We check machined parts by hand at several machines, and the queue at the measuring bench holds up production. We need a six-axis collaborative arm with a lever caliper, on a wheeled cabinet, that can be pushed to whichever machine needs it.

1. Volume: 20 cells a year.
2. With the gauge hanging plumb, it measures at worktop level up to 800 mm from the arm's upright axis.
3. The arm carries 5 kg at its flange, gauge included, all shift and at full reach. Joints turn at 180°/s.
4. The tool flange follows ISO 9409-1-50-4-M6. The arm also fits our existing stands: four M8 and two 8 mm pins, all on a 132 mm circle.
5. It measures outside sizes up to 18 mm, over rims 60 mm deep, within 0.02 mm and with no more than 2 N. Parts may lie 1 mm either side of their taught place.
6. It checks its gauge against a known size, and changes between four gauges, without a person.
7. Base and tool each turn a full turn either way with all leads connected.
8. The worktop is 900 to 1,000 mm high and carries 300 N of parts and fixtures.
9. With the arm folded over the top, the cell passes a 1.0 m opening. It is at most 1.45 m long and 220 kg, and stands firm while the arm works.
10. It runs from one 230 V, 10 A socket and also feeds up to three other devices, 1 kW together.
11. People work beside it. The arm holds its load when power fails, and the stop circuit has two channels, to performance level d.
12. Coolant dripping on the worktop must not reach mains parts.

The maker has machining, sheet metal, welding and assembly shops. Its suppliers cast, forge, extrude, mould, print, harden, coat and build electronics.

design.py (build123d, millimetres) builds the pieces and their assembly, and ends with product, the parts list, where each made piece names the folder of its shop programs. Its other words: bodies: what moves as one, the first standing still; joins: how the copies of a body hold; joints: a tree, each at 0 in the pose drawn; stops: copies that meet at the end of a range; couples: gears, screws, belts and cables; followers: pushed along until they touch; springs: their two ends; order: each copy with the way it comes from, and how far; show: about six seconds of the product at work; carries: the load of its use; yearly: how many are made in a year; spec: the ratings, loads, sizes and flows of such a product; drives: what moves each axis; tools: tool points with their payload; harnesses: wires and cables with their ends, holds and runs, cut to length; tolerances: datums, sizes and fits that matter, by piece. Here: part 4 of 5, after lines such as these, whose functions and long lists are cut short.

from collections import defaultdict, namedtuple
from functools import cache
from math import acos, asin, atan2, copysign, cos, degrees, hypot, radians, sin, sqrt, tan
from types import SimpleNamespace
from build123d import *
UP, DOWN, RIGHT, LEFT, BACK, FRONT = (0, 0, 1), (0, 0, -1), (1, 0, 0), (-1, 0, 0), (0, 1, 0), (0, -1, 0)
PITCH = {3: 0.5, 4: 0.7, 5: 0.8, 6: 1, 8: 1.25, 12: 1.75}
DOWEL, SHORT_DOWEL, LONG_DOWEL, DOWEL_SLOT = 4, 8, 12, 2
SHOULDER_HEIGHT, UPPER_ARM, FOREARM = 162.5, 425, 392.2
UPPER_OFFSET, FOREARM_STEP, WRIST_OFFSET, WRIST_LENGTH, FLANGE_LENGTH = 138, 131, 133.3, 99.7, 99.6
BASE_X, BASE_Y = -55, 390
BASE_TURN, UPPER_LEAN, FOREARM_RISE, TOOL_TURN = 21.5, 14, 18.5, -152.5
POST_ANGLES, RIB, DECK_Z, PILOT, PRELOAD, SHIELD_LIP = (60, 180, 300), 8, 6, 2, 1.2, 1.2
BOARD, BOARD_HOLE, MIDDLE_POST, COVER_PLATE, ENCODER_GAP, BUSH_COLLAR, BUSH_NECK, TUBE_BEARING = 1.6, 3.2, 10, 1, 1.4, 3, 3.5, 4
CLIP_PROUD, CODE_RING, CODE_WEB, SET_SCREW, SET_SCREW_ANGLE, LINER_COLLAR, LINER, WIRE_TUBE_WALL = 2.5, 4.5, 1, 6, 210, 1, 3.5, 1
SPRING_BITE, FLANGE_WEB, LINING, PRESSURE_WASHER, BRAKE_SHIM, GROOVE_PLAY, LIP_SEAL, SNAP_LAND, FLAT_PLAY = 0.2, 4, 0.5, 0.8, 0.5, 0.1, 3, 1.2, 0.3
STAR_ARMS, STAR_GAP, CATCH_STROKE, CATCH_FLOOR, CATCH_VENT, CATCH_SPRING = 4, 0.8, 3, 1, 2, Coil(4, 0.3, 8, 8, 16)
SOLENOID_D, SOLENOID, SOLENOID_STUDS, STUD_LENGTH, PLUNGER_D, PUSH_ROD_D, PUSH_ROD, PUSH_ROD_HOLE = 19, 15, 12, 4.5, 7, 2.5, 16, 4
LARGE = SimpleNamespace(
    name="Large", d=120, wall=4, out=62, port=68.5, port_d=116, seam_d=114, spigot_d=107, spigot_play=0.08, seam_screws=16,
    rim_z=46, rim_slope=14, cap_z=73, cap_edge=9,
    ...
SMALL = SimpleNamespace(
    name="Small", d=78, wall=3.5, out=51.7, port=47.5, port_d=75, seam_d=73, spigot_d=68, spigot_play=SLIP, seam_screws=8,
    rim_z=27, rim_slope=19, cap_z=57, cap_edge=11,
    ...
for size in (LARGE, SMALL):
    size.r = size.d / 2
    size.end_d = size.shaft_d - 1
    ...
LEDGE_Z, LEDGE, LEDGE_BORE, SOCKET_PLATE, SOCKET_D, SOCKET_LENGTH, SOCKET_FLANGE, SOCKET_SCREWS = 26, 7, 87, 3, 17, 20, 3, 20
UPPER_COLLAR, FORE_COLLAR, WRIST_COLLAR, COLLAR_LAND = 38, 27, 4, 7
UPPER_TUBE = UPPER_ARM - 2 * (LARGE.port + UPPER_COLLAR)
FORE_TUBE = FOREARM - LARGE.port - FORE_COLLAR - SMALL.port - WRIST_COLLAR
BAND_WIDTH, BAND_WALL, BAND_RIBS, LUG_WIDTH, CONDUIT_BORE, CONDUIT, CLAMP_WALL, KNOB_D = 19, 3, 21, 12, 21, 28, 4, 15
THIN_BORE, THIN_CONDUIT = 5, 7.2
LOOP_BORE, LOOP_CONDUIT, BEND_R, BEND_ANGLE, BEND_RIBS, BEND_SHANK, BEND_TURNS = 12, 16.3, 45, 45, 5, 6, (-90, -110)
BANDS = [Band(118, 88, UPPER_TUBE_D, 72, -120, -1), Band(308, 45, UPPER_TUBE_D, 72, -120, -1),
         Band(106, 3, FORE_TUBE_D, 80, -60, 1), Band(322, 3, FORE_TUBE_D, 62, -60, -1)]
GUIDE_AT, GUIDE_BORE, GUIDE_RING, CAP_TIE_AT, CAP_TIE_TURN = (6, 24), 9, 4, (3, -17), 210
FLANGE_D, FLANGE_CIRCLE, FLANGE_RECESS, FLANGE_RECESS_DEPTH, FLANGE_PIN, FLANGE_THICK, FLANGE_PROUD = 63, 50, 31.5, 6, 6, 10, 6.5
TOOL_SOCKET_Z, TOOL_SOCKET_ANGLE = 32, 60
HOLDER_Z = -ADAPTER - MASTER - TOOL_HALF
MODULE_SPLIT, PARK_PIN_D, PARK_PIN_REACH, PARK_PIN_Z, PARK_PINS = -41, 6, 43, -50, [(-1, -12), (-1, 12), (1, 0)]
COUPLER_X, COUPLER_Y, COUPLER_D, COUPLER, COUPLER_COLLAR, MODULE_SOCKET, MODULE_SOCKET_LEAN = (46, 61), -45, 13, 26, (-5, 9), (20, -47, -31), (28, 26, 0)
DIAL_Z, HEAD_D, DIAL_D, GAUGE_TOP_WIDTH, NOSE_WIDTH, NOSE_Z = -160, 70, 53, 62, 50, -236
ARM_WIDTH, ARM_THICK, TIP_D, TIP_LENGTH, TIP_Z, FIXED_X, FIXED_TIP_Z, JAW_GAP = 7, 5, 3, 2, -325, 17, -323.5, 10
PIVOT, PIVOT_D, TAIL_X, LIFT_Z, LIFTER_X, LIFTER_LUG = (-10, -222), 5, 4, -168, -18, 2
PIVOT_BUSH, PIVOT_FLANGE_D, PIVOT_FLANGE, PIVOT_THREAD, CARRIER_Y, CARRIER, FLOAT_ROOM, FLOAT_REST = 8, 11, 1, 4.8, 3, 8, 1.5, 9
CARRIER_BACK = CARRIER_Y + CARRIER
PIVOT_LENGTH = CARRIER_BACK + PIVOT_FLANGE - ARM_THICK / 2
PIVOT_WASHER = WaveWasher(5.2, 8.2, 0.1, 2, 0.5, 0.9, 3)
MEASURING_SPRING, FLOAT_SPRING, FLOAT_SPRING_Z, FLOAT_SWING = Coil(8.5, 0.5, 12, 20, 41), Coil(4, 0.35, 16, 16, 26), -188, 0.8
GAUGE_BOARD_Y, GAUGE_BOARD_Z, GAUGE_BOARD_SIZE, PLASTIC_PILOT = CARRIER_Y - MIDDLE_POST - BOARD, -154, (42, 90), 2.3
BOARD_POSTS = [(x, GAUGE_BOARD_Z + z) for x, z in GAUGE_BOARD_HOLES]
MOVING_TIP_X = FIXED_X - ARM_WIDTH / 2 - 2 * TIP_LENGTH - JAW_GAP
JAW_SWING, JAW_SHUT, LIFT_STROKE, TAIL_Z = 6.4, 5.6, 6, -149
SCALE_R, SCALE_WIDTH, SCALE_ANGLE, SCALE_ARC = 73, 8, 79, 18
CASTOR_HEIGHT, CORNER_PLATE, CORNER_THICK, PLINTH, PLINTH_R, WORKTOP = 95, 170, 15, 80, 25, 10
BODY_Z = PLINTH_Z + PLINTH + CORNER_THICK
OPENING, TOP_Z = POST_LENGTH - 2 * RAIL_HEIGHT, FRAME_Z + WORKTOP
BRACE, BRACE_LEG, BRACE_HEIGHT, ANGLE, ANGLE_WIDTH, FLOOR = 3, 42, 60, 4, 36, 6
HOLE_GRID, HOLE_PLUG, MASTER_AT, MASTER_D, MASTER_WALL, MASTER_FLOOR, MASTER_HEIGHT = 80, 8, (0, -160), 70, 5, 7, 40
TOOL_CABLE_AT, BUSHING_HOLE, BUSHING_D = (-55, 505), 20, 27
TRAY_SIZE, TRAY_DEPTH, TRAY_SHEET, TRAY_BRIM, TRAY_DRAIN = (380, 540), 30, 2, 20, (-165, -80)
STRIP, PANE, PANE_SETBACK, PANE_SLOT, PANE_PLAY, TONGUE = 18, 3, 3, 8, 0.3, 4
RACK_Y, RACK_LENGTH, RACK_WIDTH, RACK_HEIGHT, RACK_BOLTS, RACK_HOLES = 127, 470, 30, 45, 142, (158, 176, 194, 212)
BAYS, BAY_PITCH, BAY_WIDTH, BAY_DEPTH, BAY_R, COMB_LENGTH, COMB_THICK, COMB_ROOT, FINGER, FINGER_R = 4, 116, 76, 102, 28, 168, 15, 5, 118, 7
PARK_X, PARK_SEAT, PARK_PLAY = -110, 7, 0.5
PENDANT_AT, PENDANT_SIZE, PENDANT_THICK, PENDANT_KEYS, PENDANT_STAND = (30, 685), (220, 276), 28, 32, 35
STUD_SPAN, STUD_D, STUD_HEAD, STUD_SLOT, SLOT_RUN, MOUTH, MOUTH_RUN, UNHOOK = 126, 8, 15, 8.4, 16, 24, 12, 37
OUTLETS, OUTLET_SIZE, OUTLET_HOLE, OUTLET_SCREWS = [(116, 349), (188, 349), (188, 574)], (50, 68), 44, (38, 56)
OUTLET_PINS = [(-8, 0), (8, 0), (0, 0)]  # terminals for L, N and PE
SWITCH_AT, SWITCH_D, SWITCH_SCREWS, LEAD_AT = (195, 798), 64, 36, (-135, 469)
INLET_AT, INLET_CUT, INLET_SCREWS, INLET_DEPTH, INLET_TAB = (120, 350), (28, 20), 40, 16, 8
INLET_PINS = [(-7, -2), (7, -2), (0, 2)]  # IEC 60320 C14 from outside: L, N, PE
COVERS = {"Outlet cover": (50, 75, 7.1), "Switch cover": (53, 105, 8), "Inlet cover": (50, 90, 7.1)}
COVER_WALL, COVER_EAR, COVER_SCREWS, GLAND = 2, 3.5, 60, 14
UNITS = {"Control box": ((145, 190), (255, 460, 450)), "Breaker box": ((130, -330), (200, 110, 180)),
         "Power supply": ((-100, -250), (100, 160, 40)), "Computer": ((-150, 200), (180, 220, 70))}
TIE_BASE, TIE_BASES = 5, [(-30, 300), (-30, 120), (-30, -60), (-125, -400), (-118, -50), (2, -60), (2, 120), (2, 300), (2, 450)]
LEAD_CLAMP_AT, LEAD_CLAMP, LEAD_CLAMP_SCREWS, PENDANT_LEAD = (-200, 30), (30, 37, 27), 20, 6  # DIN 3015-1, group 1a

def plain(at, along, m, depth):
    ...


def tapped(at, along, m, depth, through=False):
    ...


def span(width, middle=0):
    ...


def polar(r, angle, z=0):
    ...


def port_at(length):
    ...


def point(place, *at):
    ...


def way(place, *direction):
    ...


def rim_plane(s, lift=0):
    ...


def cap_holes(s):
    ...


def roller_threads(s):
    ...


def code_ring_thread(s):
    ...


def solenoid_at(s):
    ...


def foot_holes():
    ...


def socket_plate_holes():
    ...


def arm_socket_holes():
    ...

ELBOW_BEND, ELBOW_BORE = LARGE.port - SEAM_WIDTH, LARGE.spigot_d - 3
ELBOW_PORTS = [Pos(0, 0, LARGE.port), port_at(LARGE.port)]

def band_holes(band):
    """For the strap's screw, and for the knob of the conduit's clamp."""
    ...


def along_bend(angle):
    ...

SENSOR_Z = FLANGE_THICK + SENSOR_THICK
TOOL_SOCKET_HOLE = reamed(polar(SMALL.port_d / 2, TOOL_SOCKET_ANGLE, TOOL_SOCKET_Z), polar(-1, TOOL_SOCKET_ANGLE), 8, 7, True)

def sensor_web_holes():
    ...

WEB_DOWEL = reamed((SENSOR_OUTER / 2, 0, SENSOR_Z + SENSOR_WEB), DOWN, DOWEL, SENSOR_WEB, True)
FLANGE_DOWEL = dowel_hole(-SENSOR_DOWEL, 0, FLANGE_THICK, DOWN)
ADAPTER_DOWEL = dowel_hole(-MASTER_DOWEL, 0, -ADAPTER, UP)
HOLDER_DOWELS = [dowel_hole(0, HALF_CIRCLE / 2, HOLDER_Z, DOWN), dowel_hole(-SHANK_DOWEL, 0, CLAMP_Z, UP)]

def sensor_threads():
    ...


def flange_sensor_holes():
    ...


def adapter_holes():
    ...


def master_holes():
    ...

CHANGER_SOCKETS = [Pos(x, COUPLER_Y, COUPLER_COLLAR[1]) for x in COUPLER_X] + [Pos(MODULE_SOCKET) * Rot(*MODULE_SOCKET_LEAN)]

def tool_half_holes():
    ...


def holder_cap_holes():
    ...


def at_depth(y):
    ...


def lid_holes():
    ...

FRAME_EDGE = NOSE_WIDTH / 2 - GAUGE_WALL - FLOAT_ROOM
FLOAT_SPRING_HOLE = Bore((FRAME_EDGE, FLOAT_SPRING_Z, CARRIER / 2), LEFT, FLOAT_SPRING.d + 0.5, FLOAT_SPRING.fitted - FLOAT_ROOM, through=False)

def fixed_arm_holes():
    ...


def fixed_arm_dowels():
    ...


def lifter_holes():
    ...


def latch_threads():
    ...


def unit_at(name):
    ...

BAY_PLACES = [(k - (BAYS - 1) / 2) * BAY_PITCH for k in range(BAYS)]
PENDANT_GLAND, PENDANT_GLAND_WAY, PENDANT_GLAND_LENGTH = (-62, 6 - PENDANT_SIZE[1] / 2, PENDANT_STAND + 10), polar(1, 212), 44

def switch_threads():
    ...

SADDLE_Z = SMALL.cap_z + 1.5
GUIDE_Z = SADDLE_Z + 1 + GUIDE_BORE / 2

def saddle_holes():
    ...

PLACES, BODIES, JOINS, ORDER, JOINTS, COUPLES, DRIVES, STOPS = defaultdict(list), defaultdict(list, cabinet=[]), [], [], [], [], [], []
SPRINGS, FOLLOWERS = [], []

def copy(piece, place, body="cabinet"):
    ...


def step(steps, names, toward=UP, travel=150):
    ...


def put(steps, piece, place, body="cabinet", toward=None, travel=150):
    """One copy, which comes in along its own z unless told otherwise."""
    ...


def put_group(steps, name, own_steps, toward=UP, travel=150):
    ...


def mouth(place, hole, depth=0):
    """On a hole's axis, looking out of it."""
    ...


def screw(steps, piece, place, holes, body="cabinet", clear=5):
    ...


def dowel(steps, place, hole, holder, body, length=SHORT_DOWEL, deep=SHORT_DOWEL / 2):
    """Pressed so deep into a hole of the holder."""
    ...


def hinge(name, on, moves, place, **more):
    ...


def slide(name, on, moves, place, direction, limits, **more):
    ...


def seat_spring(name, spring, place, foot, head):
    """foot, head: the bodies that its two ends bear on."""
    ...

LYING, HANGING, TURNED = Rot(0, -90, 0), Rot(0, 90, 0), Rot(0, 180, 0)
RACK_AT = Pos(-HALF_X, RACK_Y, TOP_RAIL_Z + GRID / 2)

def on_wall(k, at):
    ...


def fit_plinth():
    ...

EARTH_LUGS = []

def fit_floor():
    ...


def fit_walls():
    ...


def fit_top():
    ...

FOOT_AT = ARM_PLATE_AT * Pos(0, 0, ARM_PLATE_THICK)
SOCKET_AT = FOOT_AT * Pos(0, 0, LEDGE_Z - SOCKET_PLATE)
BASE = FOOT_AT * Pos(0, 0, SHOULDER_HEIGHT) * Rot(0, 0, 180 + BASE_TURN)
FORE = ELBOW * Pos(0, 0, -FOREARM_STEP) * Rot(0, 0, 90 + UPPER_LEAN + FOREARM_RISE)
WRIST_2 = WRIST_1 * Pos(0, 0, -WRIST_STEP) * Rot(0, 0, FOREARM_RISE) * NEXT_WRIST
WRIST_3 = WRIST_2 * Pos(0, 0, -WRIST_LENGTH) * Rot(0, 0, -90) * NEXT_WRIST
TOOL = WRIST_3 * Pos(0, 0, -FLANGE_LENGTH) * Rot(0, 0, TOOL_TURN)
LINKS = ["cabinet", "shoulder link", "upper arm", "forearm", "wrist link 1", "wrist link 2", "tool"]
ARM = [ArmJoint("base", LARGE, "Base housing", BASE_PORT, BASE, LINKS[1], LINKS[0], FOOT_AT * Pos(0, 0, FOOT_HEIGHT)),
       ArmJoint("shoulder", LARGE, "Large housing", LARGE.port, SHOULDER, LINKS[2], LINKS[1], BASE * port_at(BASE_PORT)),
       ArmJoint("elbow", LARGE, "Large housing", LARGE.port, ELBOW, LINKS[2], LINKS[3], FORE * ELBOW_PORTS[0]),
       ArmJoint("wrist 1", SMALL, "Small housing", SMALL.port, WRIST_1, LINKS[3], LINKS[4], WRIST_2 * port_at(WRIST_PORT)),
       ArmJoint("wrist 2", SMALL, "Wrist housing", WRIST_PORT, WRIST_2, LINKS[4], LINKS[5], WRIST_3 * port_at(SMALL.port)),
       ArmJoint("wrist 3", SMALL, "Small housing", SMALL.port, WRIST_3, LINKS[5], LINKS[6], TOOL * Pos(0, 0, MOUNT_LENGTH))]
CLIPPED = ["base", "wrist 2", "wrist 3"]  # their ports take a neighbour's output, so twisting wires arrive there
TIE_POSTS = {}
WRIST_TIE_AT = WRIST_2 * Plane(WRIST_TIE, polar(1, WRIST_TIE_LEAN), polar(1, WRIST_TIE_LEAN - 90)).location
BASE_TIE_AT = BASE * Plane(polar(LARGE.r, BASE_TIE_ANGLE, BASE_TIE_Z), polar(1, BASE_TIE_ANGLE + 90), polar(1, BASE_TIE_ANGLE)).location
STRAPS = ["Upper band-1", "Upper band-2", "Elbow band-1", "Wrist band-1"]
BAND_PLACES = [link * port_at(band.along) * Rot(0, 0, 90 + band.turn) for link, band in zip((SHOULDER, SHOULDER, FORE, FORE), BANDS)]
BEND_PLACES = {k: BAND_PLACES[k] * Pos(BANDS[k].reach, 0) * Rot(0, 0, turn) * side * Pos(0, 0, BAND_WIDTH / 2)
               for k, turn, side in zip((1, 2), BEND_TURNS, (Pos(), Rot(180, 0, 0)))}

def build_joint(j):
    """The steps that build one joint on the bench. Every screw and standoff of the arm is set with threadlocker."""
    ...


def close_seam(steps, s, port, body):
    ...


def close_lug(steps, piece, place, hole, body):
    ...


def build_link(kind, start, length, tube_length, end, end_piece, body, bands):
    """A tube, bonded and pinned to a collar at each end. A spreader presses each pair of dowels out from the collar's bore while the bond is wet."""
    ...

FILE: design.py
def fit_arm():
    def mount(j, port, body, toward):
        put_group(ORDER, j.name, build_joint(j), toward, 60)
        close_seam(ORDER, j.size, port, body)

    steps = []
    put(steps, "Foot", FOOT_AT)
    put(steps, "Socket plate", SOCKET_AT, toward=DOWN)
    screw(steps, "Screw M3x8", SOCKET_AT, socket_plate_holes(), clear=LEDGE_Z)
    put(steps, "Arm socket", SOCKET_AT, toward=DOWN)
    screw(steps, "Screw M3x8", SOCKET_AT, arm_socket_holes(), clear=LEDGE_Z)
    put_group(ORDER, "foot", steps)
    step(ORDER, [copy("Screw M8x25", mouth(FOOT_AT, hole)) for hole in foot_holes()])
    ports = [j.place * port_at(j.port) for j in ARM]
    for j in ARM[:2]:
        mount(j, j.socket, j.driven, way(j.socket, *UP))
    upper = build_link("Upper arm", ports[1], UPPER_COLLAR, UPPER_TUBE, ports[2], "Upper arm collar", LINKS[2], [("Upper band", 0), ("Upper band", 1)])
    put_group(ORDER, "upper link", upper, way(ports[1], *UP))
    close_seam(ORDER, LARGE, ports[1], LINKS[2])
    mount(ARM[2], ports[2], LINKS[2], way(ports[2], *DOWN))
    put(ORDER, "Elbow", FORE, LINKS[3], way(FORE, *DOWN))
    close_seam(ORDER, LARGE, ARM[2].socket, LINKS[3])
    fore = build_link("Forearm", FORE * ELBOW_PORTS[1], FORE_COLLAR, FORE_TUBE, ports[3], "Wrist collar", LINKS[3], [("Elbow band", 2), ("Wrist band", 3)])
    put_group(ORDER, "fore link", fore, way(FORE, *RIGHT))
    close_seam(ORDER, LARGE, FORE * ELBOW_PORTS[1], LINKS[3])
    for j, port in zip(ARM[3:], ports[3:]):
        mount(j, port, j.carrier, way(port, *DOWN))

    steps = []
    cup = put(steps, "Sensor housing", TOOL, "tool")
    JOINS.append([put(steps, "Tool socket", mouth(TOOL, TOOL_SOCKET_HOLE), "tool"), cup, "press"])
    dowel(steps, TOOL, WEB_DOWEL, cup, "tool", deep=SHORT_DOWEL)
    put(steps, "Force sensor", TOOL, "tool", DOWN)
    screw(steps, "Screw M3x8", TOOL, sensor_web_holes(), "tool")
    flange_steps = []
    dowel(flange_steps, TOOL, FLANGE_DOWEL, put(flange_steps, "Tool flange", TOOL, "tool"), "tool")
    put_group(steps, "pinned flange", flange_steps, DOWN)
    screw(steps, "Sunk screw M4x10", TOOL, flange_sensor_holes(), "tool")
    put_group(ORDER, "tool mount", steps, DOWN)
    close_seam(ORDER, SMALL, ARM[5].socket, "tool")
    for j in ARM:
        put(ORDER, f"{j.size.name} cap gasket", j.place * rim_plane(j.size).location, j.carrier, way(j.place, *UP), 60)
        put(ORDER, f"{j.size.name} cap", j.place, j.carrier, travel=60)
        screw(ORDER, "Screw M3x8", j.place, cap_holes(j.size)[2 * (j is ARM[5]):], j.carrier)
    for k, (strap, band, place) in enumerate(zip(STRAPS, BANDS, BAND_PLACES)):
        body = LINKS[2 + k // 2]
        if k in BEND_PLACES:
            bend = copy("Conduit bend", BEND_PLACES[k], body)
            ORDER.append({"put": [bend], "path": [way(BEND_PLACES[k], 0, 0, BEND_SHANK + 2), way(place, 150, 0, 0)]})
            JOINS.append([bend, strap, "clamp"])
        close_lug(ORDER, "Clamp knob", place, band_holes(band)[1], body)
    JOINS.append([put(ORDER, "Curved tie base", BASE_TIE_AT, LINKS[1], travel=20), "Base housing-1", "glue"])
    JOINS.append([put(ORDER, "Tie base", WRIST_TIE_AT, LINKS[4], travel=20), "Wrist housing-1", "glue"])
    put(ORDER, "Cap tie base", WRIST_3, LINKS[5])
    screw(ORDER, "Screw M3x16", WRIST_3, saddle_holes(), LINKS[5])


GAUGE_BOARD_AT = TOOL * Pos(0, GAUGE_BOARD_Y, GAUGE_BOARD_Z) * Rot(-90, 0, 0)
SPRING_AT = TOOL * Pos(TAIL_X + ARM_WIDTH / 2, 0, LIFT_Z) * HANGING
FLOAT_SPRING_AT = TOOL * Pos(FRAME_EDGE - FLOAT_SPRING_HOLE.depth, CARRIER_Y + CARRIER / 2, FLOAT_SPRING_Z) * HANGING
PLUG_PLACES = [TOOL * place for place in CHANGER_SOCKETS] + [mouth(TOOL, TOOL_SOCKET_HOLE, -8)]


def build_works():
    """The caliper's frame with both arms, built and tried on the bench."""
    steps, jaw_steps, front, body = [], [], way(TOOL, *FRONT), "gauge works"
    frame_at, fixed_at, pivot = TOOL * at_depth(CARRIER_BACK).location, TOOL * at_depth(CARRIER_Y).location, TOOL * Pos(PIVOT[0], ARM_THICK / 2, PIVOT[1]) * Rot(-90, 0, 0)
    frame = put(steps, "Gauge frame", frame_at, body)
    JOINS.append([put(steps, "Pivot bush", pivot, body), frame, "press"])
    step(steps, [copy("Lifter", TOOL, body), copy("Lifter rod", TOOL, "lifter rod")], front)
    screw(steps, "Screw M3x8", TOOL, lifter_holes(), body)
    for hole in fixed_arm_dowels():
        dowel(steps, fixed_at, hole, frame, body, LONG_DOWEL, LONG_DOWEL)
    fixed_steps = []
    fixed = put(fixed_steps, "Fixed contact arm", fixed_at, body)
    JOINS.append([put(fixed_steps, "Contact tip", TOOL * Pos(FIXED_X - ARM_WIDTH / 2, 0, FIXED_TIP_Z) * LYING, body, travel=10), fixed, "solder"])
    put_group(steps, "anvil", fixed_steps, front)
    screw(steps, "Screw M3x12", fixed_at, fixed_arm_holes(), body)
    moving = put(jaw_steps, "Moving contact arm", TOOL * at_depth(ARM_THICK / 2).location, "jaw")
    JOINS.append([put(jaw_steps, "Contact tip", TOOL * Pos(MOVING_TIP_X, 0, TIP_Z) * HANGING, "jaw", travel=10), moving, "solder"])
    JOINS.append([put(jaw_steps, "Gauge scale", TOOL * at_depth(-ARM_THICK / 2).location, "jaw"), moving, "glue"])
    put_group(steps, "jaw", jaw_steps, front)
    put(steps, "Pivot washer", pivot * Pos(0, 0, PIVOT_LENGTH), "jaw", travel=25)
    put(steps, "Pivot pin", pivot, "jaw", travel=25)
    step(steps, [copy(f"Standoff M3x{MIDDLE_POST}", fixed_at * Pos(*at), body) for at in BOARD_POSTS], front)
    seat_spring(put(steps, "Float spring", FLOAT_SPRING_AT, body, travel=30), FLOAT_SPRING, FLOAT_SPRING_AT, body, "tool")
    hinge("float", "tool", body, TOOL * Pos(0, CARRIER_BACK + PIVOT_LENGTH / 2, DIAL_Z) * Rot(90, 0, 0), range=[0, FLOAT_SWING])
    STOPS.extend({"joint": "float", "at": at, "between": [piece, "Gauge case-1"]} for at, piece in ((0, frame), (FLOAT_SWING, fixed)))
    hinge("jaw", body, "jaw", pivot * Pos(0, 0, PIVOT_LENGTH / 2) * TURNED, range=[-JAW_SWING, JAW_SHUT])
    slide("lifter", body, "lifter rod", TOOL * Pos(LIFTER_X, 0, LIFT_Z), RIGHT, [-LIFT_STROKE, LIFT_STROKE])
    FOLLOWERS.append({"joint": "jaw", "between": [moving, "Lifter rod-1"], "toward": 1})
    DRIVES.append({"joint": "lifter", "by": ["Lifter-1", "Lifter rod-1"], "rated": 8, "peak": 15, "speed": 15, "brake": True})
    return steps


def fit_gauge():
    steps, front, swing = [], way(TOOL, *FRONT), TOOL * Pos(0, CARRIER_BACK, DIAL_Z) * Rot(-90, 0, 0)
    case = put(steps, "Gauge case", TOOL, "tool")
    JOINS.append([put(steps, "Pivot bush", swing, "tool"), case, "press"])
    put_group(steps, "works", build_works(), front)
    put(steps, "Pivot washer", swing * Pos(0, 0, PIVOT_LENGTH), "gauge works", travel=25)
    put(steps, "Pivot pin", swing, "gauge works", travel=25)
    seat_spring(put(steps, "Measuring spring", SPRING_AT, "tool", front), MEASURING_SPRING, SPRING_AT, "jaw", "tool")
    holder_steps = []
    holder = put(holder_steps, "Gauge holder", TOOL, "tool")
    for hole, length in zip(HOLDER_DOWELS, (SHORT_DOWEL, LONG_DOWEL)):
        dowel(holder_steps, TOOL, hole, holder, "tool", length)
    put_group(steps, "holder", holder_steps)
    JOINS.append([put(steps, "Holder cap", TOOL, "tool", way(TOOL, *RIGHT)), case, "clamp"])
    screw(steps, "Screw M4x20", TOOL, holder_cap_holes(), "tool")
    put(steps, "Changer tool half", TOOL, "tool")
    screw(steps, "Screw M4x20", TOOL, tool_half_holes(), "tool")
    board_steps = []
    board = put(board_steps, "Gauge board", GAUGE_BOARD_AT, "gauge works")
    JOINS.append([put(board_steps, "Display", TOOL, "gauge works", front), board, "glue"])
    put_group(steps, "readout", board_steps, front)
    screw(steps, "Screw M3x6", TOOL, [plain((x, GAUGE_BOARD_Y, z), BACK, 3, BOARD) for x, z in BOARD_POSTS], "gauge works")
    put(steps, "Gauge lid", TOOL, "tool", front)
    screw(steps, "Tapping screw 2.9x9.5", TOOL, lid_holes(), "tool")

    adapter = put(ORDER, "Adapter", TOOL, "tool", DOWN)
    JOINS.append([put(ORDER, "Flange pin", TOOL * Pos(FLANGE_CIRCLE / 2, 0, -11), "tool", DOWN), adapter, "press"])
    screw(ORDER, "Screw M6x14", TOOL, adapter_holes(), "tool")
    dowel(ORDER, TOOL, ADAPTER_DOWEL, adapter, "tool")
    master = copy("Changer master", TOOL, "tool")
    step(ORDER, [master, *(copy("Changer coupler", TOOL * Pos(x, COUPLER_Y, COUPLER_COLLAR[0]), "tool") for x in COUPLER_X)], DOWN)
    screw(ORDER, "Screw M4x25", TOOL, master_holes(), "tool", clear=200)
    put_group(ORDER, "gauge", steps, DOWN, 40)  # the changer parts here; its halves are drawn locked, as one body
    # The M8 plugs are pushed in and held by their coupling nuts
    for place in PLUG_PLACES[:3]:
        JOINS.append([put(ORDER, "Changer plug", place, "tool", travel=12), master, "press"])
    JOINS.append([put(ORDER, "Tool plug", PLUG_PLACES[3], "tool", travel=12), "Tool socket-1", "press"])


fit_plinth()
fit_floor()
fit_walls()
fit_top()
fit_arm()
fit_gauge()
PENDANT_PARTS = ("Pendant", "Pendant screen", "Pendant keys", "Stop button", "Mode selector")
ORDER.append({"put": [copy(piece, on_wall(0, PENDANT_AT)) for piece in PENDANT_PARTS], "path": [(0, 0, UNHOOK), (0, -100, 0)]})
JOINS.append(["Pendant-1", "Pendant bracket-1", "rests"])


# ---------------------------------------------------------------- Wiring
# 230 V 10 A: inlet, main switch, then the breaker box's 10 A RCBO, which limits the total to the inlet's rating. Behind it one 6 A breaker feeds
# all three outlets, and another the control box (3 A) and the 24 V supply (1 A). The boxes' inner terminals are drawn on their walls
# Floor, worktop with frame and arm, and both panels that carry mains parts have an earth stud each, with its own wire from the breaker box's earth bar.
# The units lose about 150 W, which 4 square metres of metal wall give off at under 10 K.
# 48 V 12 A: control box, arm cable, socket in the foot, then from drive board to drive board through the hollow shafts to the force sensor.
# As far as the elbow, wires and plugs bear the box's whole 12 A, and its cut-out guards them. A 5 A fuse on the elbow's board guards the
# forearm link (J5), and a 3 A fuse on each wrist's board the link beyond it (J1).
# The RS-485 pair beside it is twisted throughout, and drawn straight in the shafts
# Each drive board: three half bridges for the motor (J3; 8 A rated and 18 A peak, or 1.2 and 4.3), and 5 V for the chips that read both code rings.
# Brake solenoid (J4): 48 V 1 A for 0.1 s, one joint after another, while the motor eases the star off the pin; then 0.17 A from the 12 V.
# Each board has two channels. The drive's processor reads the motor's ring and the monitor's the output's; each reads all three phase currents,
# reports to the control box through its own transceiver, and can stop the bridges and drop the brake by itself.
# On the shared pair each numbers and signs its own telegrams; one that is late, false or at odds with the other makes the control box cut the 48 V.
# So does a speed or force over its limit, which the control box works out from both channels.
# 24 V 2 A from the control box: pendant, changer's lock and gauge. 24 V 6 A from the supply: computer.
# Gauge board: 5 V for the scale's reader, 5 V and a pulse for the lifter (J2), 3.3 V and I2C for the display (J3); its readings go through the changer's signal module.
# The pendant's stop button opens two channels in the control box, which slows the arm and cuts the 48 V: the catch pins spring into the brake stars.
HARNESSES = []
TOOL_PINS = ["AI2", "AI3", "DI1", "DI0", "+24V", "DO1", "DO0", "GND"]  # of the M8 socket
MAINS = [("L", "brown"), ("N", "blue"), ("PE", "green-yellow")]


def socket(board, ref, **more):
    return {"board": board, "ref": ref, **more}


def end(on, by, place, at, out, row, **more):
    return {"on": on, "by": by, "at": point(place, *at), "out": way(place, *out), "row": way(place, *row), **more}


def led(place, *points):
    return [point(place, *at) for at in points]


def harness(name, after, a, b, via, cover=None, holds=None, **content):
    """Two ends. A cover reaches from the last hold to end b."""
    via = ["a", *via, "b"]
    last = max((via.index(hold) for hold in holds or ()), default=0)
    runs = [via[:last + 1]] * bool(last) + [{"via": via[last:], "cover": cover}] if cover else [via]
    HARNESSES.append({"name": name, "after": after, "ends": {"a": a, "b": b}, "holds": holds or {}, "runs": runs, **content})


def wires(rows):
    return [[net, f"a.{pin}", f"b.{pin}", size, amps] for pin, (net, size, amps) in enumerate(rows, 1)]


def cable(kind, d, cores, amps, pins=None):
    """pins: where the cores lie at end a, if not as at end b."""
    return [{"kind": kind, "d": d, "from": "a", "to": "b",
             "cores": [[net, str(pins[pin - 1] if pins else pin), str(pin), colour, amps * (net != "PE")] for pin, (net, colour) in enumerate(cores, 1)]}]


def in_joint(j, piece):
    return f"{j.size.name} {piece}-{ARM.index(j) % 3 + 1}"


def through_shaft(j):
    """From the tie on the standoff in a loop over the bush, and down the wire tube."""
    s, r = j.size, j.size.post_circle / 2
    return led(j.place, (-0.7 * r, 0.33 * r, s.post_z - 3), (-0.3 * r, (0.33 if s is LARGE else 0.24) * r, s.post_z + 1), (-0.05 * r, 0.08 * r, s.post_z - 2),
               (0, 0, s.plate_z), (0, 0, 0), (0, 0, s.tube_z - 8))


def over_edge(j):
    """Between the board's socket J2 and its flat."""
    return point(j.place, j.size.flat - 3, 0, (j.size.plate_z + 2 * j.size.cap_z) / 3 - 3)


def through_port(j):
    return [over_edge(j), *led(j.place, (j.size.flat + 6, 0, j.size.board_z), (j.port - 2, 0, 4))]


def wire_joints():
    for j in ARM:
        s, board, stator = j.size, in_joint(j, "drive board"), in_joint(j, "stator")
        size, amps, motor_length, brake_length = ("AWG16 PTFE", 12, 95, 36) if s is LARGE else ("AWG24 PTFE", 1.2, 70, 32)
        y, top = s.sockets["J3"][1], (s.plate_z + 2 * s.cap_z) / 3 - 3
        harness(f"{j.name} motor", stator, end(stator, "lead", j.place, (s.winding_d / 2, 0, 0.3), RIGHT, BACK), socket(board, "J3", after=f"@{j.name} board"),
                [motor_length, *led(j.place, (s.flat + 4, 3, 4), (s.flat + 3, y * 0.7, s.board_z), (s.flat - 5, y, top))],
                wires=wires((f"MOTOR_{phase}", f"{size} {colour}", amps) for phase, colour in zip("UVW", ("yellow", "red", "blue"))))
        coil, (x, y, _) = j.place * solenoid_at(s) * Rot(0, 0, 20 if s is LARGE else 70), s.sockets["J4"]
        harness(f"{j.name} brake", f"@{j.name} plate", end(f"Brake solenoid-{ARM.index(j) + 1}", "lead", coil, (SOLENOID_D / 2, 0, SOLENOID - 4), RIGHT, BACK), socket(board, "J4"),
                [brake_length, point(coil, SOLENOID_D / 2 + 7, 0, SOLENOID - 4), point(j.place, x, y, s.solenoid_z + 6)],
                wires=wires([("BRAKE_FEED", "AWG26 PTFE red", 1), ("BRAKE", "AWG26 PTFE black", 1)]))


def wire_links():
    def chain(power, bus, amps, net="+48V"):
        return wires([(net, f"{power} PTFE flex red", amps), ("GND", f"{power} PTFE flex black", amps),
                      ("BUS_A", f"{bus} PTFE flex white", 0.05), ("BUS_B", f"{bus} PTFE flex black", 0.05)])

    def plug(j, ref):
        return socket(in_joint(j, "drive board"), ref, fitted_in_place=ref != "J2", keyed="by place: the wires reach only their own side of the cover plate")

    def at_edge(j):
        """A tie at the board's flat keeps the twist off the plug."""
        s = j.size
        return {"tie": f"Edge clip-{CLIPPED.index(j.name) + 1}", "at": point(j.place, s.flat + CLIP_PROUD + s.d / 55, 0, s.board_z + BOARD / 2), "along": way(j.place, *UP)}

    def link(name, after, j, ref, to, first, via, bundle, holds=(), cover=None):
        """From a joint's board out through its shaft. A tie on a standoff keeps the twist off this plug."""
        s, (x, y, _) = j.size, j.size.sockets[ref]
        tie = (3.2 + s.d / 55 - s.post_circle / 2, 0, s.post_z - s.top_post / 2)
        harness(name, after, plug(j, ref), to, [first, *led(j.place, (0.6 * x + 0.4 * tie[0], 0.7 * y, s.post_z - 2), (tie[0], -9, tie[2] - 3)), "post", via[0], *through_shaft(j), *via[1:]], cover,
                {"post": {"tie": TIE_POSTS[j.name], "at": point(j.place, *tie), "along": way(j.place * Rot(45, 0, 0), *BACK)}, **dict(holds)}, wires=bundle)

    base, shoulder, elbow, wrist_1, wrist_2, wrist_3 = ARM
    heavy, fused = chain("AWG16", "AWG24", 12), "+48V_FUSED>+48V"
    harness("arm cable", "@foot", on_unit("Control box", "M17 4", BACK, 60, 380), end("Arm socket-1", "M17 4", SOCKET_AT, (0, 0, -SOCKET_LENGTH), DOWN, RIGHT),
            [490, (190, 520, 720), (60, 520, 790), (-30, 440, 800)],
            cables=[{"kind": "2x1.5 + 2x0.25 screened cable", "d": 8, "from": "a", "to": "b",
                     "cores": [["+48V", "1", "1", "red 1.5 mm2", 12], ["GND", "2", "2", "black 1.5 mm2", 12],
                               ["BUS_A", "3", "3", "white 0.25 mm2", 0.05], ["BUS_B", "4", "4", "blue 0.25 mm2", 0.05]]}])
    link("base link", "@base", base, "J1", end("Arm socket-1", "lead", SOCKET_AT, (0, 0, SOCKET_PLATE), UP, RIGHT), 80, [270], heavy)
    for first, second, lengths, bundle in ((shoulder, base, (80, 245, 47), heavy), (wrist_1, wrist_2, (42, 195, 40), chain("AWG24", "AWG26", 2.1, fused)),
                                           (wrist_2, wrist_3, (42, 180, 40), chain("AWG24", "AWG26", 1.3, fused))):
        link(f"{first.name} link", "@" + max(first, second, key=ARM.index).name, first, "J1", plug(second, "J2"), lengths[0],
             [lengths[1], "edge", lengths[2], over_edge(second)], bundle, {"edge": at_edge(second)})
    harness("upper arm link", "@elbow", plug(shoulder, "J2"), plug(elbow, "J2"), [465, *through_port(shoulder), *through_port(elbow)[::-1]], "twisted", wires=heavy)
    bend = ELBOW_BEND * (1 - sqrt(0.5))
    link("forearm link", "@wrist 1", elbow, "J5", plug(wrist_1, "J2"), 60, [690, *led(FORE, (bend, 0, bend), (FOREARM / 2, 0, 0)), *through_port(wrist_1)[::-1]],
         chain("AWG20", "AWG24", 3, fused), cover="twisted")
    link("wrist 3 link", "@tool mount", wrist_3, "J1", end("Force sensor-1", "mould", TOOL, (0, 0, SENSOR_Z + PILOT), UP, RIGHT), 42, [165], chain("AWG24", "AWG26", 0.5, fused))
    radial_way = TOOL * Rot(0, 0, TOOL_SOCKET_ANGLE)
    pins = zip(TOOL_PINS, ("white", "brown", "green", "yellow", "grey", "pink", "blue", "red"))
    harness("tool socket", "Force sensor-1", end("Tool socket-1", "lead", radial_way, (SMALL.port_d / 2 - 7, 0, TOOL_SOCKET_Z), LEFT, BACK),
            end("Force sensor-1", "solder", radial_way, (14, 0, SENSOR_Z + PILOT), UP, BACK, pitch=1.25), [22], wires=wires((net, f"AWG28 PTFE {colour}", 0.3) for net, colour in pins))


def on_unit(name, by, side, across, height, **more):
    """A socket or terminal on the front or back of a unit."""
    (x, y), (_, depth, _) = UNITS[name]
    return end(f"{name}-1", by, unit_at(name) * Pos(x, y), (across, side[1] * depth / 2, height), side, RIGHT, **more)

def wire_cabinet():
    def terminal(name, side, across, height):
        return on_unit(name, "ferrule", side, across, height, pitch=5)

    def hold(name, d):
        piece, _, k = name.rpartition("-")
        place = PLACES[piece][int(k) - 1]
        if piece in COVERS:
            return {"by": name, "at": point(place, 0, 0, -PANE - COVERS[piece][1] - GLAND / 2), "along": way(place, *UP), "after": name}
        return {"tie": name, "at": point(place, 0, 0, TIE_BASE + d / 2), "along": BACK}

    def contacts(on, by, place, spots, z):
        """L, N and PE, each on its own contact."""
        return end(on, by, place, (0, 0, z), DOWN, RIGHT, pins={str(pin): point(place, *at, z) for pin, at in enumerate(spots, 1)})

    def line(name, a, b, *via, kind="3x1.5 cable", d=7.1, cores=MAINS, amps=3):
        harness(name, "@inlet wall", a, b, via, holds={held: hold(held, d) for held in via[1::2]}, cables=cable(kind, d, cores, amps))

    line("mains", contacts("Mains inlet-1", "spade 4.8", on_wall(2, INLET_AT), INLET_PINS, -INLET_DEPTH - 1), terminal("Breaker box", BACK, -80, 30),
         73, "Inlet cover-1", 260, "Tie base-1", 182, "Tie base-2", 182, "Tie base-3", 240, amps=10)
    line("main switch", terminal("Breaker box", FRONT, 85, 165), end("Main switch-1", "ferrule", on_wall(0, SWITCH_AT), (0, 0, -PANE - 55), DOWN, RIGHT, pitch=8),
         505, "Switch cover-1", 52, kind="4x1.5 cable", d=8, cores=[("L", "brown"), ("N", "blue"), ("L_ON", "black"), ("N_ON", "grey")], amps=10)
    for k, (at, across, height, length) in enumerate(zip(OUTLETS, (-14, 58, 20), (120, 120, 165), (110, 110, 260)), 1):
        line(f"outlet {k}", terminal("Breaker box", FRONT, across, height), contacts(f"Outlet-{k}", "ferrule", on_wall(0, at), OUTLET_PINS, -30),
             length, f"Outlet cover-{k}", 50, amps=6)
    line("control mains", terminal("Breaker box", BACK, 60, 30), on_unit("Control box", "C13", FRONT, 80, 50), 240)
    line("supply mains", terminal("Breaker box", FRONT, -70, 60), terminal("Power supply", FRONT, -25, 20), 250, "Tie base-4", 69, amps=1)
    line("computer supply", terminal("Power supply", BACK, -25, 20), on_unit("Computer", "pluggable 5.08 2", FRONT, 40, 25), 120, "Tie base-5", 140,
         kind="2x0.75 cable", d=5.6, cores=[("+24V", "brown"), ("GND", "blue")], amps=1.7)
    harness("network", "@inlet wall", on_unit("Computer", "RJ45", FRONT, -40, 40), on_unit("Control box", "RJ45", FRONT, -90, 90),
            [445, (-100, -110, BODY_Z + 120)], cables=[{"kind": "Cat6", "d": 5.5, "from": "a", "to": "b", "amps": 0.1}])
    earths = [("floor", "@inlet wall", terminal("Breaker box", FRONT, -80, 20), FRONT, [125, (15, -440, BODY_Z + 14)]),
              ("pendant wall", "@inlet wall", terminal("Breaker box", FRONT, -80, 150), DOWN, [320]),
              ("inlet wall", "@inlet wall", terminal("Breaker box", BACK, -45, 30), RIGHT,
               [240, "Tie base-6", 182, "Tie base-7", 182, "Tie base-8", 152, "Tie base-9", 225, (8, 520, BODY_Z + 95)]),
              ("worktop", "@worktop", terminal("Breaker box", FRONT, -40, 150), LEFT, [690])]
    for (name, after, source, out, via), (nut, lug) in zip(earths, EARTH_LUGS):
        harness(f"{name} earth", after, source, {"on": nut, "by": "ring M4", "at": point(lug, 0, 0, 0), "out": out, "row": way(lug, *UP)}, via,
                holds={held: hold(held, 3.6) for held in via if isinstance(held, str)}, wires=wires([("PE", "2.5 mm2 green-yellow", 0)]))
    gland = Vector(PENDANT_GLAND) + Vector(PENDANT_GLAND_WAY) * PENDANT_GLAND_LENGTH
    cores = zip(("+24V", "GND", "STOP_1", "STOP_1_BACK", "STOP_2", "STOP_2_BACK", "ENABLE_1", "ENABLE_2", "TX_P", "TX_N", "RX_P", "RX_N"),
                ("red", "black", "brown", "white", "green", "yellow", "grey", "pink", "blue", "white", "orange", "white"))
    # The lead slides in its grommet; 2 m of it lie coiled on the floor sheet, ahead of the screwed clamp that takes the pull
    coil = [(x, y, BODY_Z + FLOOR + 18 - 7 * k) for k in range(3) for x, y in ((-265, -380), (-265, -110), (-220, -65), (-175, -110), (-175, -440), (-220, -485))]
    harness("pendant", "Pendant-1", end("Pendant-1", "mould", on_wall(0, PENDANT_AT), gland, PENDANT_GLAND_WAY, UP),
            on_unit("Control box", "M12 12", FRONT, -90, 30, fitted_in_place=True),
            [2860, *led(on_wall(0, LEAD_AT), (0, 0, 10), (0, 0, -20)), *coil[:-3], "clamp", 380],
            holds={"clamp": {"by": "Lead clamp-1", "at": point(PLACES["Lead clamp"][0], 0, 0, LEAD_CLAMP[2] / 2), "along": RIGHT}},
            cables=cable("12x0.14 screened red robot cable", PENDANT_LEAD, cores, 0.5))


def wire_gauge():
    def fine(*rows):
        return wires((net, f"AWG28 PTFE {colour}", 0.25) for net, colour in rows)

    board, after = "Gauge board-1", "Changer tool half-1"
    harness("gauge supply", after, end(after, "lead", TOOL, (0, 0, HOLDER_Z - PILOT), DOWN, RIGHT), socket(board, "J1"),
            [80, *led(TOOL, (0, 7, -112))], wires=fine(("+24V", "red"), ("GND", "black"), ("BUS_A", "white"), ("BUS_B", "blue")))
    harness("lifter", "Lifter-1", end("Lifter-1", "lead", TOOL, (LIFTER_X - 8.5, 5, LIFT_Z + 5.5), UP, RIGHT), socket(board, "J2"),
            [64, *led(TOOL, (-26, 13, -146), (-17, 14.5, -135))], wires=fine(("+5V", "red"), ("GND", "brown"), ("LIFT", "orange")))
    harness("display", "Display-1", end("Display-1", "lead", TOOL * Pos(0, -11.5, DIAL_Z) * Rot(0, 20, 0), (0, 0, DIAL_D / 2), UP, RIGHT),
            socket(board, "J3"), [70, *led(TOOL, (18, -11.5, -126), (25, -5, -127), (25, 10, -129), (17, 14.5, -130))],
            wires=fine(("+3V3", "red"), ("GND", "black"), ("SDA", "blue"), ("SCL", "yellow")))


def wire_dress_pack():
    """The outside leads of the tool: fine-stranded wires in twisted pairs. They are held on every link, and each axis has a loop of its own
    that is long enough for a whole turn each way. The loops lie behind the joints"""
    def plug(piece, place, pins):
        return end("Tool socket-1" if pins == 8 else "Changer master-1", f"M8 {pins}", place, (0, 0, 26), UP, RIGHT, drawn=piece, keyed="by a numbered sleeve")

    colours = ("brown", "white", "blue", "black")
    harness("lock sensors", "Tool plug-1", plug("Tool plug-1", PLUG_PLACES[3], 8), plug("Changer plug-3", PLUG_PLACES[2], 4),
            [235, *led(TOOL, (58, 72, 35), (72, 15, 44), (62, -48, 48), (42, -68, 22))],
            cables=cable("4x0.14 cable", 3.6, zip(("+24V", "DI1>LOCKED", "GND", "DI0>OPEN"), colours), 0.1, [TOOL_PINS.index(net) + 1 for net in ("+24V", "DI1", "GND", "DI0")]))
    holds = {f"band {k}": {"by": piece, "at": point(place, band.reach, 0, 0), "along": way(place, *UP)}
             for k, (piece, band, place) in enumerate(zip(STRAPS, BANDS, BAND_PLACES), 1)}
    for k, place in enumerate(BEND_PLACES.values(), 1):
        outlet = place * along_bend(BEND_ANGLE)
        holds[f"bend {k}"] = {"by": f"Conduit bend-{k}", "at": point(outlet, 0, 0, 5), "along": way(outlet, *UP)}
    holds["bushing"] = {"by": "Worktop bushing-1", "at": (*TOOL_CABLE_AT, TOP_Z - 4), "along": UP}
    holds["base"] = {"tie": "Curved tie base-1", "at": point(BASE_TIE_AT, 0, 0, TIE_BASE + 0.7 + THIN_CONDUIT / 2), "along": way(BASE_TIE_AT, *RIGHT)}
    holds["wrist"] = {"tie": f"Tie base-{len(TIE_BASES) + 1}", "at": point(WRIST_TIE_AT, 0, 0, TIE_BASE + 2), "along": way(WRIST_2, *DOWN)}
    holds["cap"] = {"tie": "Cap tie base-1", "at": point(WRIST_3, *CAP_TIE_AT, SADDLE_Z + 4.5), "along": way(WRIST_3, *polar(1, CAP_TIE_TURN))}
    to_tool = [*led(TOOL, (42, 55, 166), (0, 112, 168), (-48, 60, 164), (-42, 0, 164)), point(WRIST_3, *GUIDE_AT, GUIDE_Z), *led(TOOL, (5, -42, 145))]
    sleeve, thin, conduit = "grey sleeve", f"grey conduit {THIN_BORE}", f"conduit {CONDUIT_BORE}"
    runs = [(thin, "box", 340, "bushing"),
            (thin, "bushing", 670, (-20, 525, 1030), (60, 560, 1035), (145, 550, 1005), (190, 480, 1010), (140, 425, 1050), (50, 440, 1075), "base"),
            (thin, "base", 640, (-125, 470, 1055), (-205, 470, 1000), (-275, 440, 965), (-310, 375, 1000), (-300, 330, 1075), (-260, 305, 1160), "band 1"),
            (conduit, "band 1", 199, "band 2"),
            (sleeve, "band 2", 50, "bend 1"),
            (f"conduit {LOOP_BORE}", "bend 1", 710, (-180, 380, 1545), (-150, 470, 1570), (-80, 545, 1580), (10, 540, 1580), (60, 445, 1585), (40, 355, 1600), "bend 2"),
            (sleeve, "bend 2", 50, "band 3"),
            (conduit, "band 3", 218, "band 4"),
            (sleeve, "band 4", 460, *led(TOOL, (-50, 185, 160), (-40, 240, 170), (-110, 255, 175), (-150, 175, 165), (-135, 105, 150)), "wrist"),
            (sleeve, "wrist", 480, *led(TOOL, (-25, 62, 150), (-5, 120, 160), (-65, 160, 170), (-120, 110, 175), (-75, 38, 172)), "cap"),
            (sleeve, "cap", 490, *to_tool, "lock"),
            (sleeve, "cap", 500, *to_tool, "gauge")]
    HARNESSES.append({
        "name": "dress pack", "holds": holds, "runs": [{"via": via, "cover": cover} for cover, *via in runs],
        "ends": {"box": on_unit("Control box", "M17 8", BACK, -80, 380, fitted_in_place=True),
                 "lock": plug("Changer plug-1", PLUG_PLACES[0], 4), "gauge": plug("Changer plug-2", PLUG_PLACES[1], 4)},
        "wires": [[net, f"box.{first + pin}", f"{to}.{pin}", f"AWG26 PTFE flex {colour}", 0.5]
                  for to, first, nets in (("lock", 0, ("+24V", "LOCK", "GND", "UNLOCK")), ("gauge", 4, ("+24V", "BUS_A", "GND", "BUS_B")))
                  for pin, (net, colour) in enumerate(zip(nets, colours), 1)]})


wire_joints()
wire_links()
wire_cabinet()
wire_gauge()
wire_dress_pack()


def pose_for(x, y, z, heading):
    """The axes' angles, from the pose as drawn, that bring the flange to a place, with the gauge upright and its x along the heading."""
    x, y = x - BASE_X, y - BASE_Y
    out = sqrt(x * x + y * y - WRIST_OFFSET ** 2)
    turn = degrees(atan2(x, -y) + atan2(WRIST_OFFSET, out))
    out, up = out - WRIST_LENGTH, z + FLANGE_LENGTH - BASE.position.Z
    reach, rise = hypot(out, up), degrees(atan2(up, out))
    lean = 90 - rise - degrees(acos((UPPER_ARM ** 2 + reach ** 2 - FOREARM ** 2) / (2 * UPPER_ARM * reach))) - UPPER_LEAN
    lift = rise - degrees(acos((FOREARM ** 2 + reach ** 2 - UPPER_ARM ** 2) / (2 * FOREARM * reach))) - FOREARM_RISE
    spin = heading - degrees(atan2(*way(TOOL, *RIGHT)[1::-1])) - turn + BASE_TURN
    return {j.name: round(angle, 3) for j, angle in zip(ARM, (BASE_TURN - turn, lean, lean + lift, lift, 0, spin))}


def over_master(height, overtravel=-2):
    """The contacts are so far above the master's rim. The arm goes on by the overtravel once the fixed contact touches, and the frame gives way."""
    fixed_tip = FIXED_X - ARM_WIDTH / 2 - TIP_LENGTH
    pose = pose_for(MASTER_AT[0] + MASTER_D / 2 - overtravel - fixed_tip, MASTER_AT[1], TOP_Z + MASTER_HEIGHT + height - TIP_Z, 0)
    return pose | {"float": round(degrees(asin(max(overtravel, 0) / (DIAL_Z - FIXED_TIP_Z))), 3)}


def before_bay(distance, height):
    """The gauge's pins are so far out from their seats in the nearest bay, and so far above them."""
    level = RACK_HEIGHT / 2 + COMB_THICK - PARK_SEAT + PARK_PIN_D / 2 - PARK_PIN_Z
    return pose_for(*point(RACK_AT, PARK_X - distance, BAY_PLACES[0], level + height), -90)


ON_WALL = -2.62  # the lifter's place as the moving contact lands on the master's wall
OVER_FINGERS = PARK_SEAT + 4
SHOW = [{"move": over_master(50) | {"lifter": LIFT_STROKE}, "seconds": 1},
        {"move": over_master(5), "seconds": 0.25},
        {"move": over_master(-12), "seconds": 0.2},
        {"move": over_master(-12, 0), "seconds": 0.1},
        {"move": over_master(-12, 1), "seconds": 0.1},
        {"move": {"lifter": ON_WALL}, "seconds": 0.6},
        {"move": {"lifter": 0}, "seconds": 0.2},
        {"move": over_master(-12, 0), "seconds": 0.1},
        {"move": over_master(10), "seconds": 0.2},
        {"move": before_bay(100, 400) | {"wrist 2": 25}, "seconds": 1.1},
        {"move": before_bay(100, 200), "seconds": 0.5},
        {"move": before_bay(100, OVER_FINGERS), "seconds": 0.5},
        *({"move": before_bay(distance, OVER_FINGERS), "seconds": 0.15} for distance in (80, 60, 40, 20, 0)),
        {"move": before_bay(0, 0), "seconds": 0.2}]


# ---------------------------------------------------------------- Parts list
PROFILE, BAR, SHEET, CASTING = "aluminium 6063-T6", "aluminium 6061-T6", "aluminium 5052-H32", "aluminium A356"
SATIN, SILVER, PANEL_GREY, BLACK, CAP_BLUE = "anodised aluminium", "#b4b0b0 paint", "#6f6e70 paint", "black plastic", "#a5c8e4 plastic"
CASTOR = "levelling swivel castor, wheel 54, stem M12, 250 kg"
PENDANT = "touch teach pendant 12 inch, 24 V, with emergency stop and enabling switch"
CHANGER = "electric tool changer 74, 10 kg, 24 V, with signal module"
BRAKE_SOLENOID = f"push solenoid {SOLENOID_D} x {SOLENOID}, 48 ohm, 12 V 3 W continuous, 48 V at 5% duty, stroke {CATCH_STROKE}, two M3 studs"
LIFTER = "micro linear servo actuator, 5 V, 8 N, stroke 12"


def made(name, material, finish):
    return name, {"folder": name.lower().replace(" ", "_"), "material": material, "finish": finish}


def bought(name, what, material=None, finish=None, grams=None, **more):
    return name, {"bought": what, **({"material": material, "finish": finish, "grams": grams} if material else {}), **more}


def threads(holes):
    return [{"male": False, "d": h.d, "pitch": PITCH[h.d], "from": h.at, "to": tuple(Vector(h.at) + Vector(h.along) * h.depth)} for h in holes]


def stud(m, z0, z1, y=0):
    return {"male": True, "d": m, "pitch": PITCH[m], "from": (0, y, z0), "to": (0, y, z1)}


def standoff(name, length, stud_length):
    return bought(name, f"hexagon standoff M3, {length} long, stud {stud_length}", "brass", "nickel", round(0.22 * length, 1),
                  threads=[stud(3, 0, -stud_length), *threads([tapped((0, 0, length), DOWN, 3, 6)])])


def wave_washer(name, spring):
    return bought(name, f"wave spring washer {spring.bore} x {spring.d} x {spring.thickness}, {spring.waves} waves, free height {spring.free}, {spring.newtons} N at {spring.fitted}",
                  "spring steel", "steel", round((spring.d ** 2 - spring.bore ** 2) * spring.thickness / 160, 2), flexible=True)


def joint_pieces(s):
    n, g = s.name, s.grams
    gear = f"strain wave reducer, hat set size {s.gear}, 100 to 1, {s.rated} N m, bore {s.end_d} H7 with two flats"
    roller = f"sealed crossed roller bearing {s.race_bore} x {s.gear_d}, bolted"
    code = f"nonius, 32 pole pairs of {s.pole}"
    motor = f"frameless torque motor {s.motor}"
    return [
        made(f"{n} housing", CASTING, SILVER),
        made(f"{n} cap", "PA12", CAP_BLUE),
        made(f"{n} cap gasket", "foam", "grey rubber"),
        made(f"{n} seam ring", "rubber EPDM", "black rubber"),
        made(f"{n} wear ring", "PTFE", BLACK),
        made(f"{n} output flange", "aluminium 7075-T6", "aluminium"),
        made(f"{n} wire tube", "alloy steel 42CrMo4", "steel"),
        made(f"{n} wire liner", "acetal (POM)", BLACK),
        made(f"{n} motor shaft", "alloy steel 42CrMo4", "steel"),
        made(f"{n} bearing shield", BAR, "aluminium"),
        made(f"{n} brake hub", "alloy steel 42CrMo4", "steel"),
        made(f"{n} brake star", "spring steel", "steel"),
        made(f"{n} drive board", "FR4", "green plastic"),
        made(f"{n} cover plate", "stainless steel 304", "stainless steel"),
        made(f"{n} tube bush", BAR, "aluminium"),
        made(f"{n} pressure washer", "spring steel", "steel"),
        made(f"{n} catch pin", "alloy steel 42CrMo4", "steel"),
        bought(f"{n} flexspline", gear, "alloy steel", "steel", g["flexspline"]),
        bought(f"{n} circular spline", gear, "ductile iron", "steel", g["spline"]),
        bought(f"{n} wave generator", gear, "alloy steel", "steel", g["wave"]),
        bought(f"{n} roller bearing outer ring", roller, "bearing steel", "blackened steel", g["outer"]),
        bought(f"{n} roller bearing inner ring", roller, "bearing steel", "steel", g["inner"], threads=threads(roller_threads(s))),
        bought(f"{n} stator", motor, "electrical steel", "copper", g["stator"]),
        bought(f"{n} rotor", motor, "steel", "steel", g["rotor"]),
        *(bought(f"{n} {kind} bearing {ring} ring", what, "bearing steel", "steel", round(share * grams, 1))
          for kind, what, grams in (("ball", f"sealed ball bearing {s.bearing}-2RS", g["balls"]), ("tube", f"shielded ball bearing {s.tube_bearing}-2Z", g["steady"]))
          for ring, share in (("inner", 0.35), ("outer", 0.65))),
        bought(f"{n} lip seal", f"shaft lip seal {s.tube_d} x {s.seal_d} x {LIP_SEAL}", "rubber NBR", "black rubber", round(s.seal_d / 25, 1)),
        bought(f"{n} brake lining", f"dry friction washer {s.neck_d} x {s.disc_d} x {LINING}, friction 0.4", "phenolic laminate", "#5a4632 plastic", round(s.disc_d ** 2 / 2700, 1)),
        bought(f"{n} brake circlip", f"shaft circlip DIN 471 {s.neck_d} x {s.circlip[0]}", "spring steel", "blackened steel", g["circlip"]),
        bought(f"{n} brake shim", f"shim ring DIN 988 {s.neck_d} x {s.shim_d} x {BRAKE_SHIM}, picked from 0.2 to 0.8", "spring steel", "steel", round(s.shim_d ** 2 / 640, 1)),
        bought(f"{n} snap ring", f"flat snap ring for a shaft of {s.end_d}, {s.snap[0]} thick", "spring steel", "blackened steel", g["snap"]),
        wave_washer(f"{n} preload washer", s.preload),
        bought(f"{n} brake spring", f"disc spring {s.disc_d} x {s.clutch[0]}, free height {s.clutch[2]}, {s.clutch[3]} N", "spring steel", "steel",
               round(s.disc_d ** 2 * s.clutch[0] / 300, 1), flexible=True),
        bought(f"{n} motor encoder ring", f"magnetic encoder code ring {s.code_bore} x {s.code_d}, {code}", "steel", "blackened steel", g["code"]),
        bought(f"{n} output encoder ring", f"magnetic encoder code ring {s.tube_d} x {s.code_d}, {code}, on a set-screw hub", "steel", "blackened steel",
               round(0.6 * s.code_d), threads=threads([code_ring_thread(s)])),
    ]


CASTOR_STEM = stud(12, CASTOR_HEIGHT, CASTOR_HEIGHT + 14)
PIECES = dict([
    made("Plinth corner", PROFILE, SATIN),
    made("End plinth beam", PROFILE, SATIN),
    made("Side plinth beam", PROFILE, SATIN),
    made("Post", PROFILE, SATIN),
    made("Door post", PROFILE, SATIN),
    made("Lower end rail", PROFILE, SATIN),
    made("Lower side rail", PROFILE, SATIN),
    made("Top end rail", PROFILE, SATIN),
    made("Top side rail", PROFILE, SATIN),
    made("Cross member", PROFILE, SATIN),
    made("Angle bracket", PROFILE, SATIN),
    made("Riser", PROFILE, "aluminium"),
    made("Upright strip", PROFILE, SATIN),
    made("End strip", PROFILE, SATIN),
    made("Side strip", PROFILE, SATIN),
    made("Door track", PROFILE, SATIN),
    made("Door rail", PROFILE, SATIN),
    made("Door stile", PROFILE, SATIN),
    made("Latch stile", PROFILE, SATIN),
    made("Castor plate", BAR, SATIN),
    made("Worktop", BAR, SATIN),
    made("Keeper", BAR, SATIN),
    made("Latch spacer", BAR, SATIN),
    made("Rack beam", BAR, SATIN),
    made("Corner cover", BAR, "black paint"),
    made("Comb spine", BAR, SATIN),
    made("Rack comb", BAR, "black paint"),
    made("Glider", "acetal (POM)", BLACK),
    made("Arm plate", BAR, SATIN),
    made("Floor", SHEET, "aluminium"),
    made("Drip tray", SHEET, "aluminium"),
    made("Corner brace", "steel DC01", "zinc steel"),
    made("Pendant bracket", "steel DC01", "black paint"),
    made("Pendant panel", SHEET, PANEL_GREY),
    made("Inlet panel", SHEET, PANEL_GREY),
    made("Back panel", SHEET, PANEL_GREY),
    made("Door pane", SHEET, PANEL_GREY),
    made("Setting master", "tool steel O1", "steel"),
    made("Base housing", CASTING, SILVER),
    made("Wrist housing", CASTING, SILVER),
    made("Elbow", CASTING, SILVER),
    made("Foot", BAR, "aluminium"),
    made("Socket plate", SHEET, "aluminium"),
    made("Upper arm tube", BAR, "aluminium"),
    made("Forearm tube", BAR, "aluminium"),
    made("Upper arm collar", BAR, "aluminium"),
    made("Forearm collar", BAR, "aluminium"),
    made("Wrist collar", BAR, "aluminium"),
    made("Sensor housing", BAR, "aluminium"),
    made("Tool flange", BAR, "aluminium"),
    made("Gauge holder", BAR, "aluminium"),
    made("Holder cap", BAR, "aluminium"),
    made("Adapter", BAR, "black paint"),
    made("Upper band", "PA12", BLACK),
    made("Elbow band", "PA12", BLACK),
    made("Wrist band", "PA12", BLACK),
    made("Cap tie base", "PA12", BLACK),
    made("Gauge case", "PA12", "#222226 plastic"),
    made("Gauge lid", "PA12", "#2c2c33 plastic"),
    made("Fixed contact arm", "stainless steel 420", "stainless steel"),
    made("Moving contact arm", "stainless steel 420", "stainless steel"),
    made("Gauge frame", BAR, "aluminium"),
    made("Measuring spring", "spring steel", "steel"),
    made("Float spring", "spring steel", "steel"),
    made("Gauge board", "FR4", "green plastic"),
    made("Catch spring", "spring steel", "steel"),
    bought("Brake solenoid", BRAKE_SOLENOID, "steel", "zinc steel", 24, threads=[stud(3, 0, -STUD_LENGTH, y) for y in span(SOLENOID_STUDS)]),
    bought("Solenoid plunger", BRAKE_SOLENOID, "steel", "steel", 3),
    bought("Castor head", CASTOR, "steel", "zinc steel", 350, threads=[CASTOR_STEM]),
    bought("Castor frame", CASTOR, "aluminium", "#b9b6b0 paint", 450),
    bought("Castor wheel", CASTOR, "PA6", "black plastic", 70),
    bought("Castor thumb wheel", CASTOR, "PA6", "#7a1a14 plastic", 50),
    bought("Castor pad", CASTOR, "steel", "black rubber", 120),
    bought("Pendant", PENDANT, "PC-ABS", "black plastic", 1100),
    bought("Pendant screen", PENDANT, "glass", "#4b4b58 plastic", 130),
    bought("Pendant keys", PENDANT, "PC", "#55555c plastic", 20),
    bought("Stop button", PENDANT, "PA6", "#c0281e plastic", 20),
    bought("Mode selector", PENDANT, "PA6", "white plastic", 10),
    bought("Latch", "sliding door snap latch 70 x 76", "zinc", "#c4c4c6 paint", 260, threads=threads(latch_threads())),
    bought("Outlet", "lidded Schuko flange outlet, 230 V 16 A, IP54", "PA6", "#0f5c9e plastic", 60),
    bought("Main switch", "rotary main switch, 2-pole, 230 V 16 A, 48 x 48", "PA6", BLACK, 130, threads=threads(switch_threads())),
    bought("Switch knob", "red main switch knob 62, for a square shaft of 6", "PA6", "#b5161c plastic", 30),
    bought("Mains inlet", "IEC 60320 C14 inlet, 250 V 10 A", "PA6", BLACK, 15),
    *(bought(name, f"insulating terminal cover {width} x {width} x {depth}, with a cable gland", "PA6 V0", BLACK, round(width * depth / 90)) for name, (width, depth, _) in COVERS.items()),
    bought("Panel bushing", "open rubber grommet 8 for a 20 mm hole, 3 mm panel", "rubber", "#3a1012 rubber", 4),
    bought("Worktop bushing", "rubber cable bushing for a 20 mm hole, 10 mm panel", "rubber", "black rubber", 5),
    bought("Arm socket", "M17 flange socket, 4 pins, 14 A, with potted leads", "zinc", "nickel", 30),
    bought("Control box", "robot control box, 230 V 570 W in, 48 V 12 A out with electronic cut-out and brake chopper, two-channel stop circuit",
           "steel", "#a9abae paint", 12000),
    bought("Breaker box", "enclosed distribution box, 230 V, 10 A 30 mA RCBO for the whole feed, 6 A branch breakers", "PC", "#d0d0cc plastic", 1500),
    bought("Power supply", "enclosed power supply, 230 V to 24 V 6 A, fused outputs", "aluminium", "aluminium", 600),
    bought("Computer", "fanless industrial computer, 24 V 40 W", "aluminium", "black paint", 2200),
    bought("Clamp knob", f"knurled knob {KNOB_D} with a steel stud M4 x 16", "steel", BLACK, 4, threads=[stud(4, 0, -16)]),
    bought("Conduit bend", f"ribbed conduit bend {BEND_ANGLE} degrees, reducing from size {CONDUIT_BORE} to {LOOP_BORE}", "PA6", BLACK, 14),
    bought("Edge clip", "edge clip with a cable tie eye, for a board of 1.6", "PA6", BLACK, 0.1),
    bought("Tie base", "self-adhesive cable tie base 28 x 28", "PA6", "white plastic", 2),
    bought("Curved tie base", "pliant self-adhesive cable tie base 28 x 20, for round faces", "PA6", BLACK, 1.5),
    bought("Lead clamp", f"ribbed cable clamp DIN 3015-1, for a cable of {PENDANT_LEAD}, two M6", "PP", BLACK, 16),
    bought("Worktop plug", f"ISO4026 M8x{HOLE_PLUG}"),
    bought("Tray plug", f"rubber plug for a {BUSHING_HOLE} mm hole, {TRAY_SHEET} mm sheet", "rubber", "black rubber", 5),
    bought("Slot nut", "T-slot nut, series 8, M8, 22 long", "mild steel", "zinc steel", 12, threads=threads([tapped((0, 0, 1.2), DOWN, 8, 7.6)])),
    bought("Force sensor", "six-axis force and torque sensor 58 x 10, 150 N, 15 N m, 48 V, with tool I/O", "aluminium", "aluminium", 95, threads=threads(sensor_threads())),
    bought("Tool socket", "M8 socket, 8 pins, press-in", "brass", "nickel", 6),
    bought("Tool plug", "M8 cable plug, 8 pins", "PA6", BLACK, 8),
    bought("Changer plug", "M8 cable plug, 4 pins", "PA6", "#c9d8c8 plastic", 8),
    bought("Changer master", CHANGER, "aluminium", "#2b2b2e paint", 370),
    bought("Changer coupler", CHANGER, "PA6", "#8fc490 plastic", 5),
    bought("Changer tool half", CHANGER, "aluminium", "#2b2b2e paint", 180),
    bought("Lifter", LIFTER, "PA6", BLACK, 9),
    bought("Lifter rod", LIFTER, "steel", "steel", 1.3),
    bought("Display", "round backlit LCD module 53, I2C, 3.3 V", "glass", "#7d806c plastic", 25),
    bought("Gauge scale", f"magnetic encoder scale, arc of radius {SCALE_R}, nonius tracks with poles of {SMALL.pole}, on a steel carrier", "steel", "blackened steel", 3.6),
    wave_washer("Pivot washer", PIVOT_WASHER),
    bought("Contact tip", "carbide ball contact 3", "steel", "steel", 0.1),
    standoff("Pillar M3x20", 20, 10),
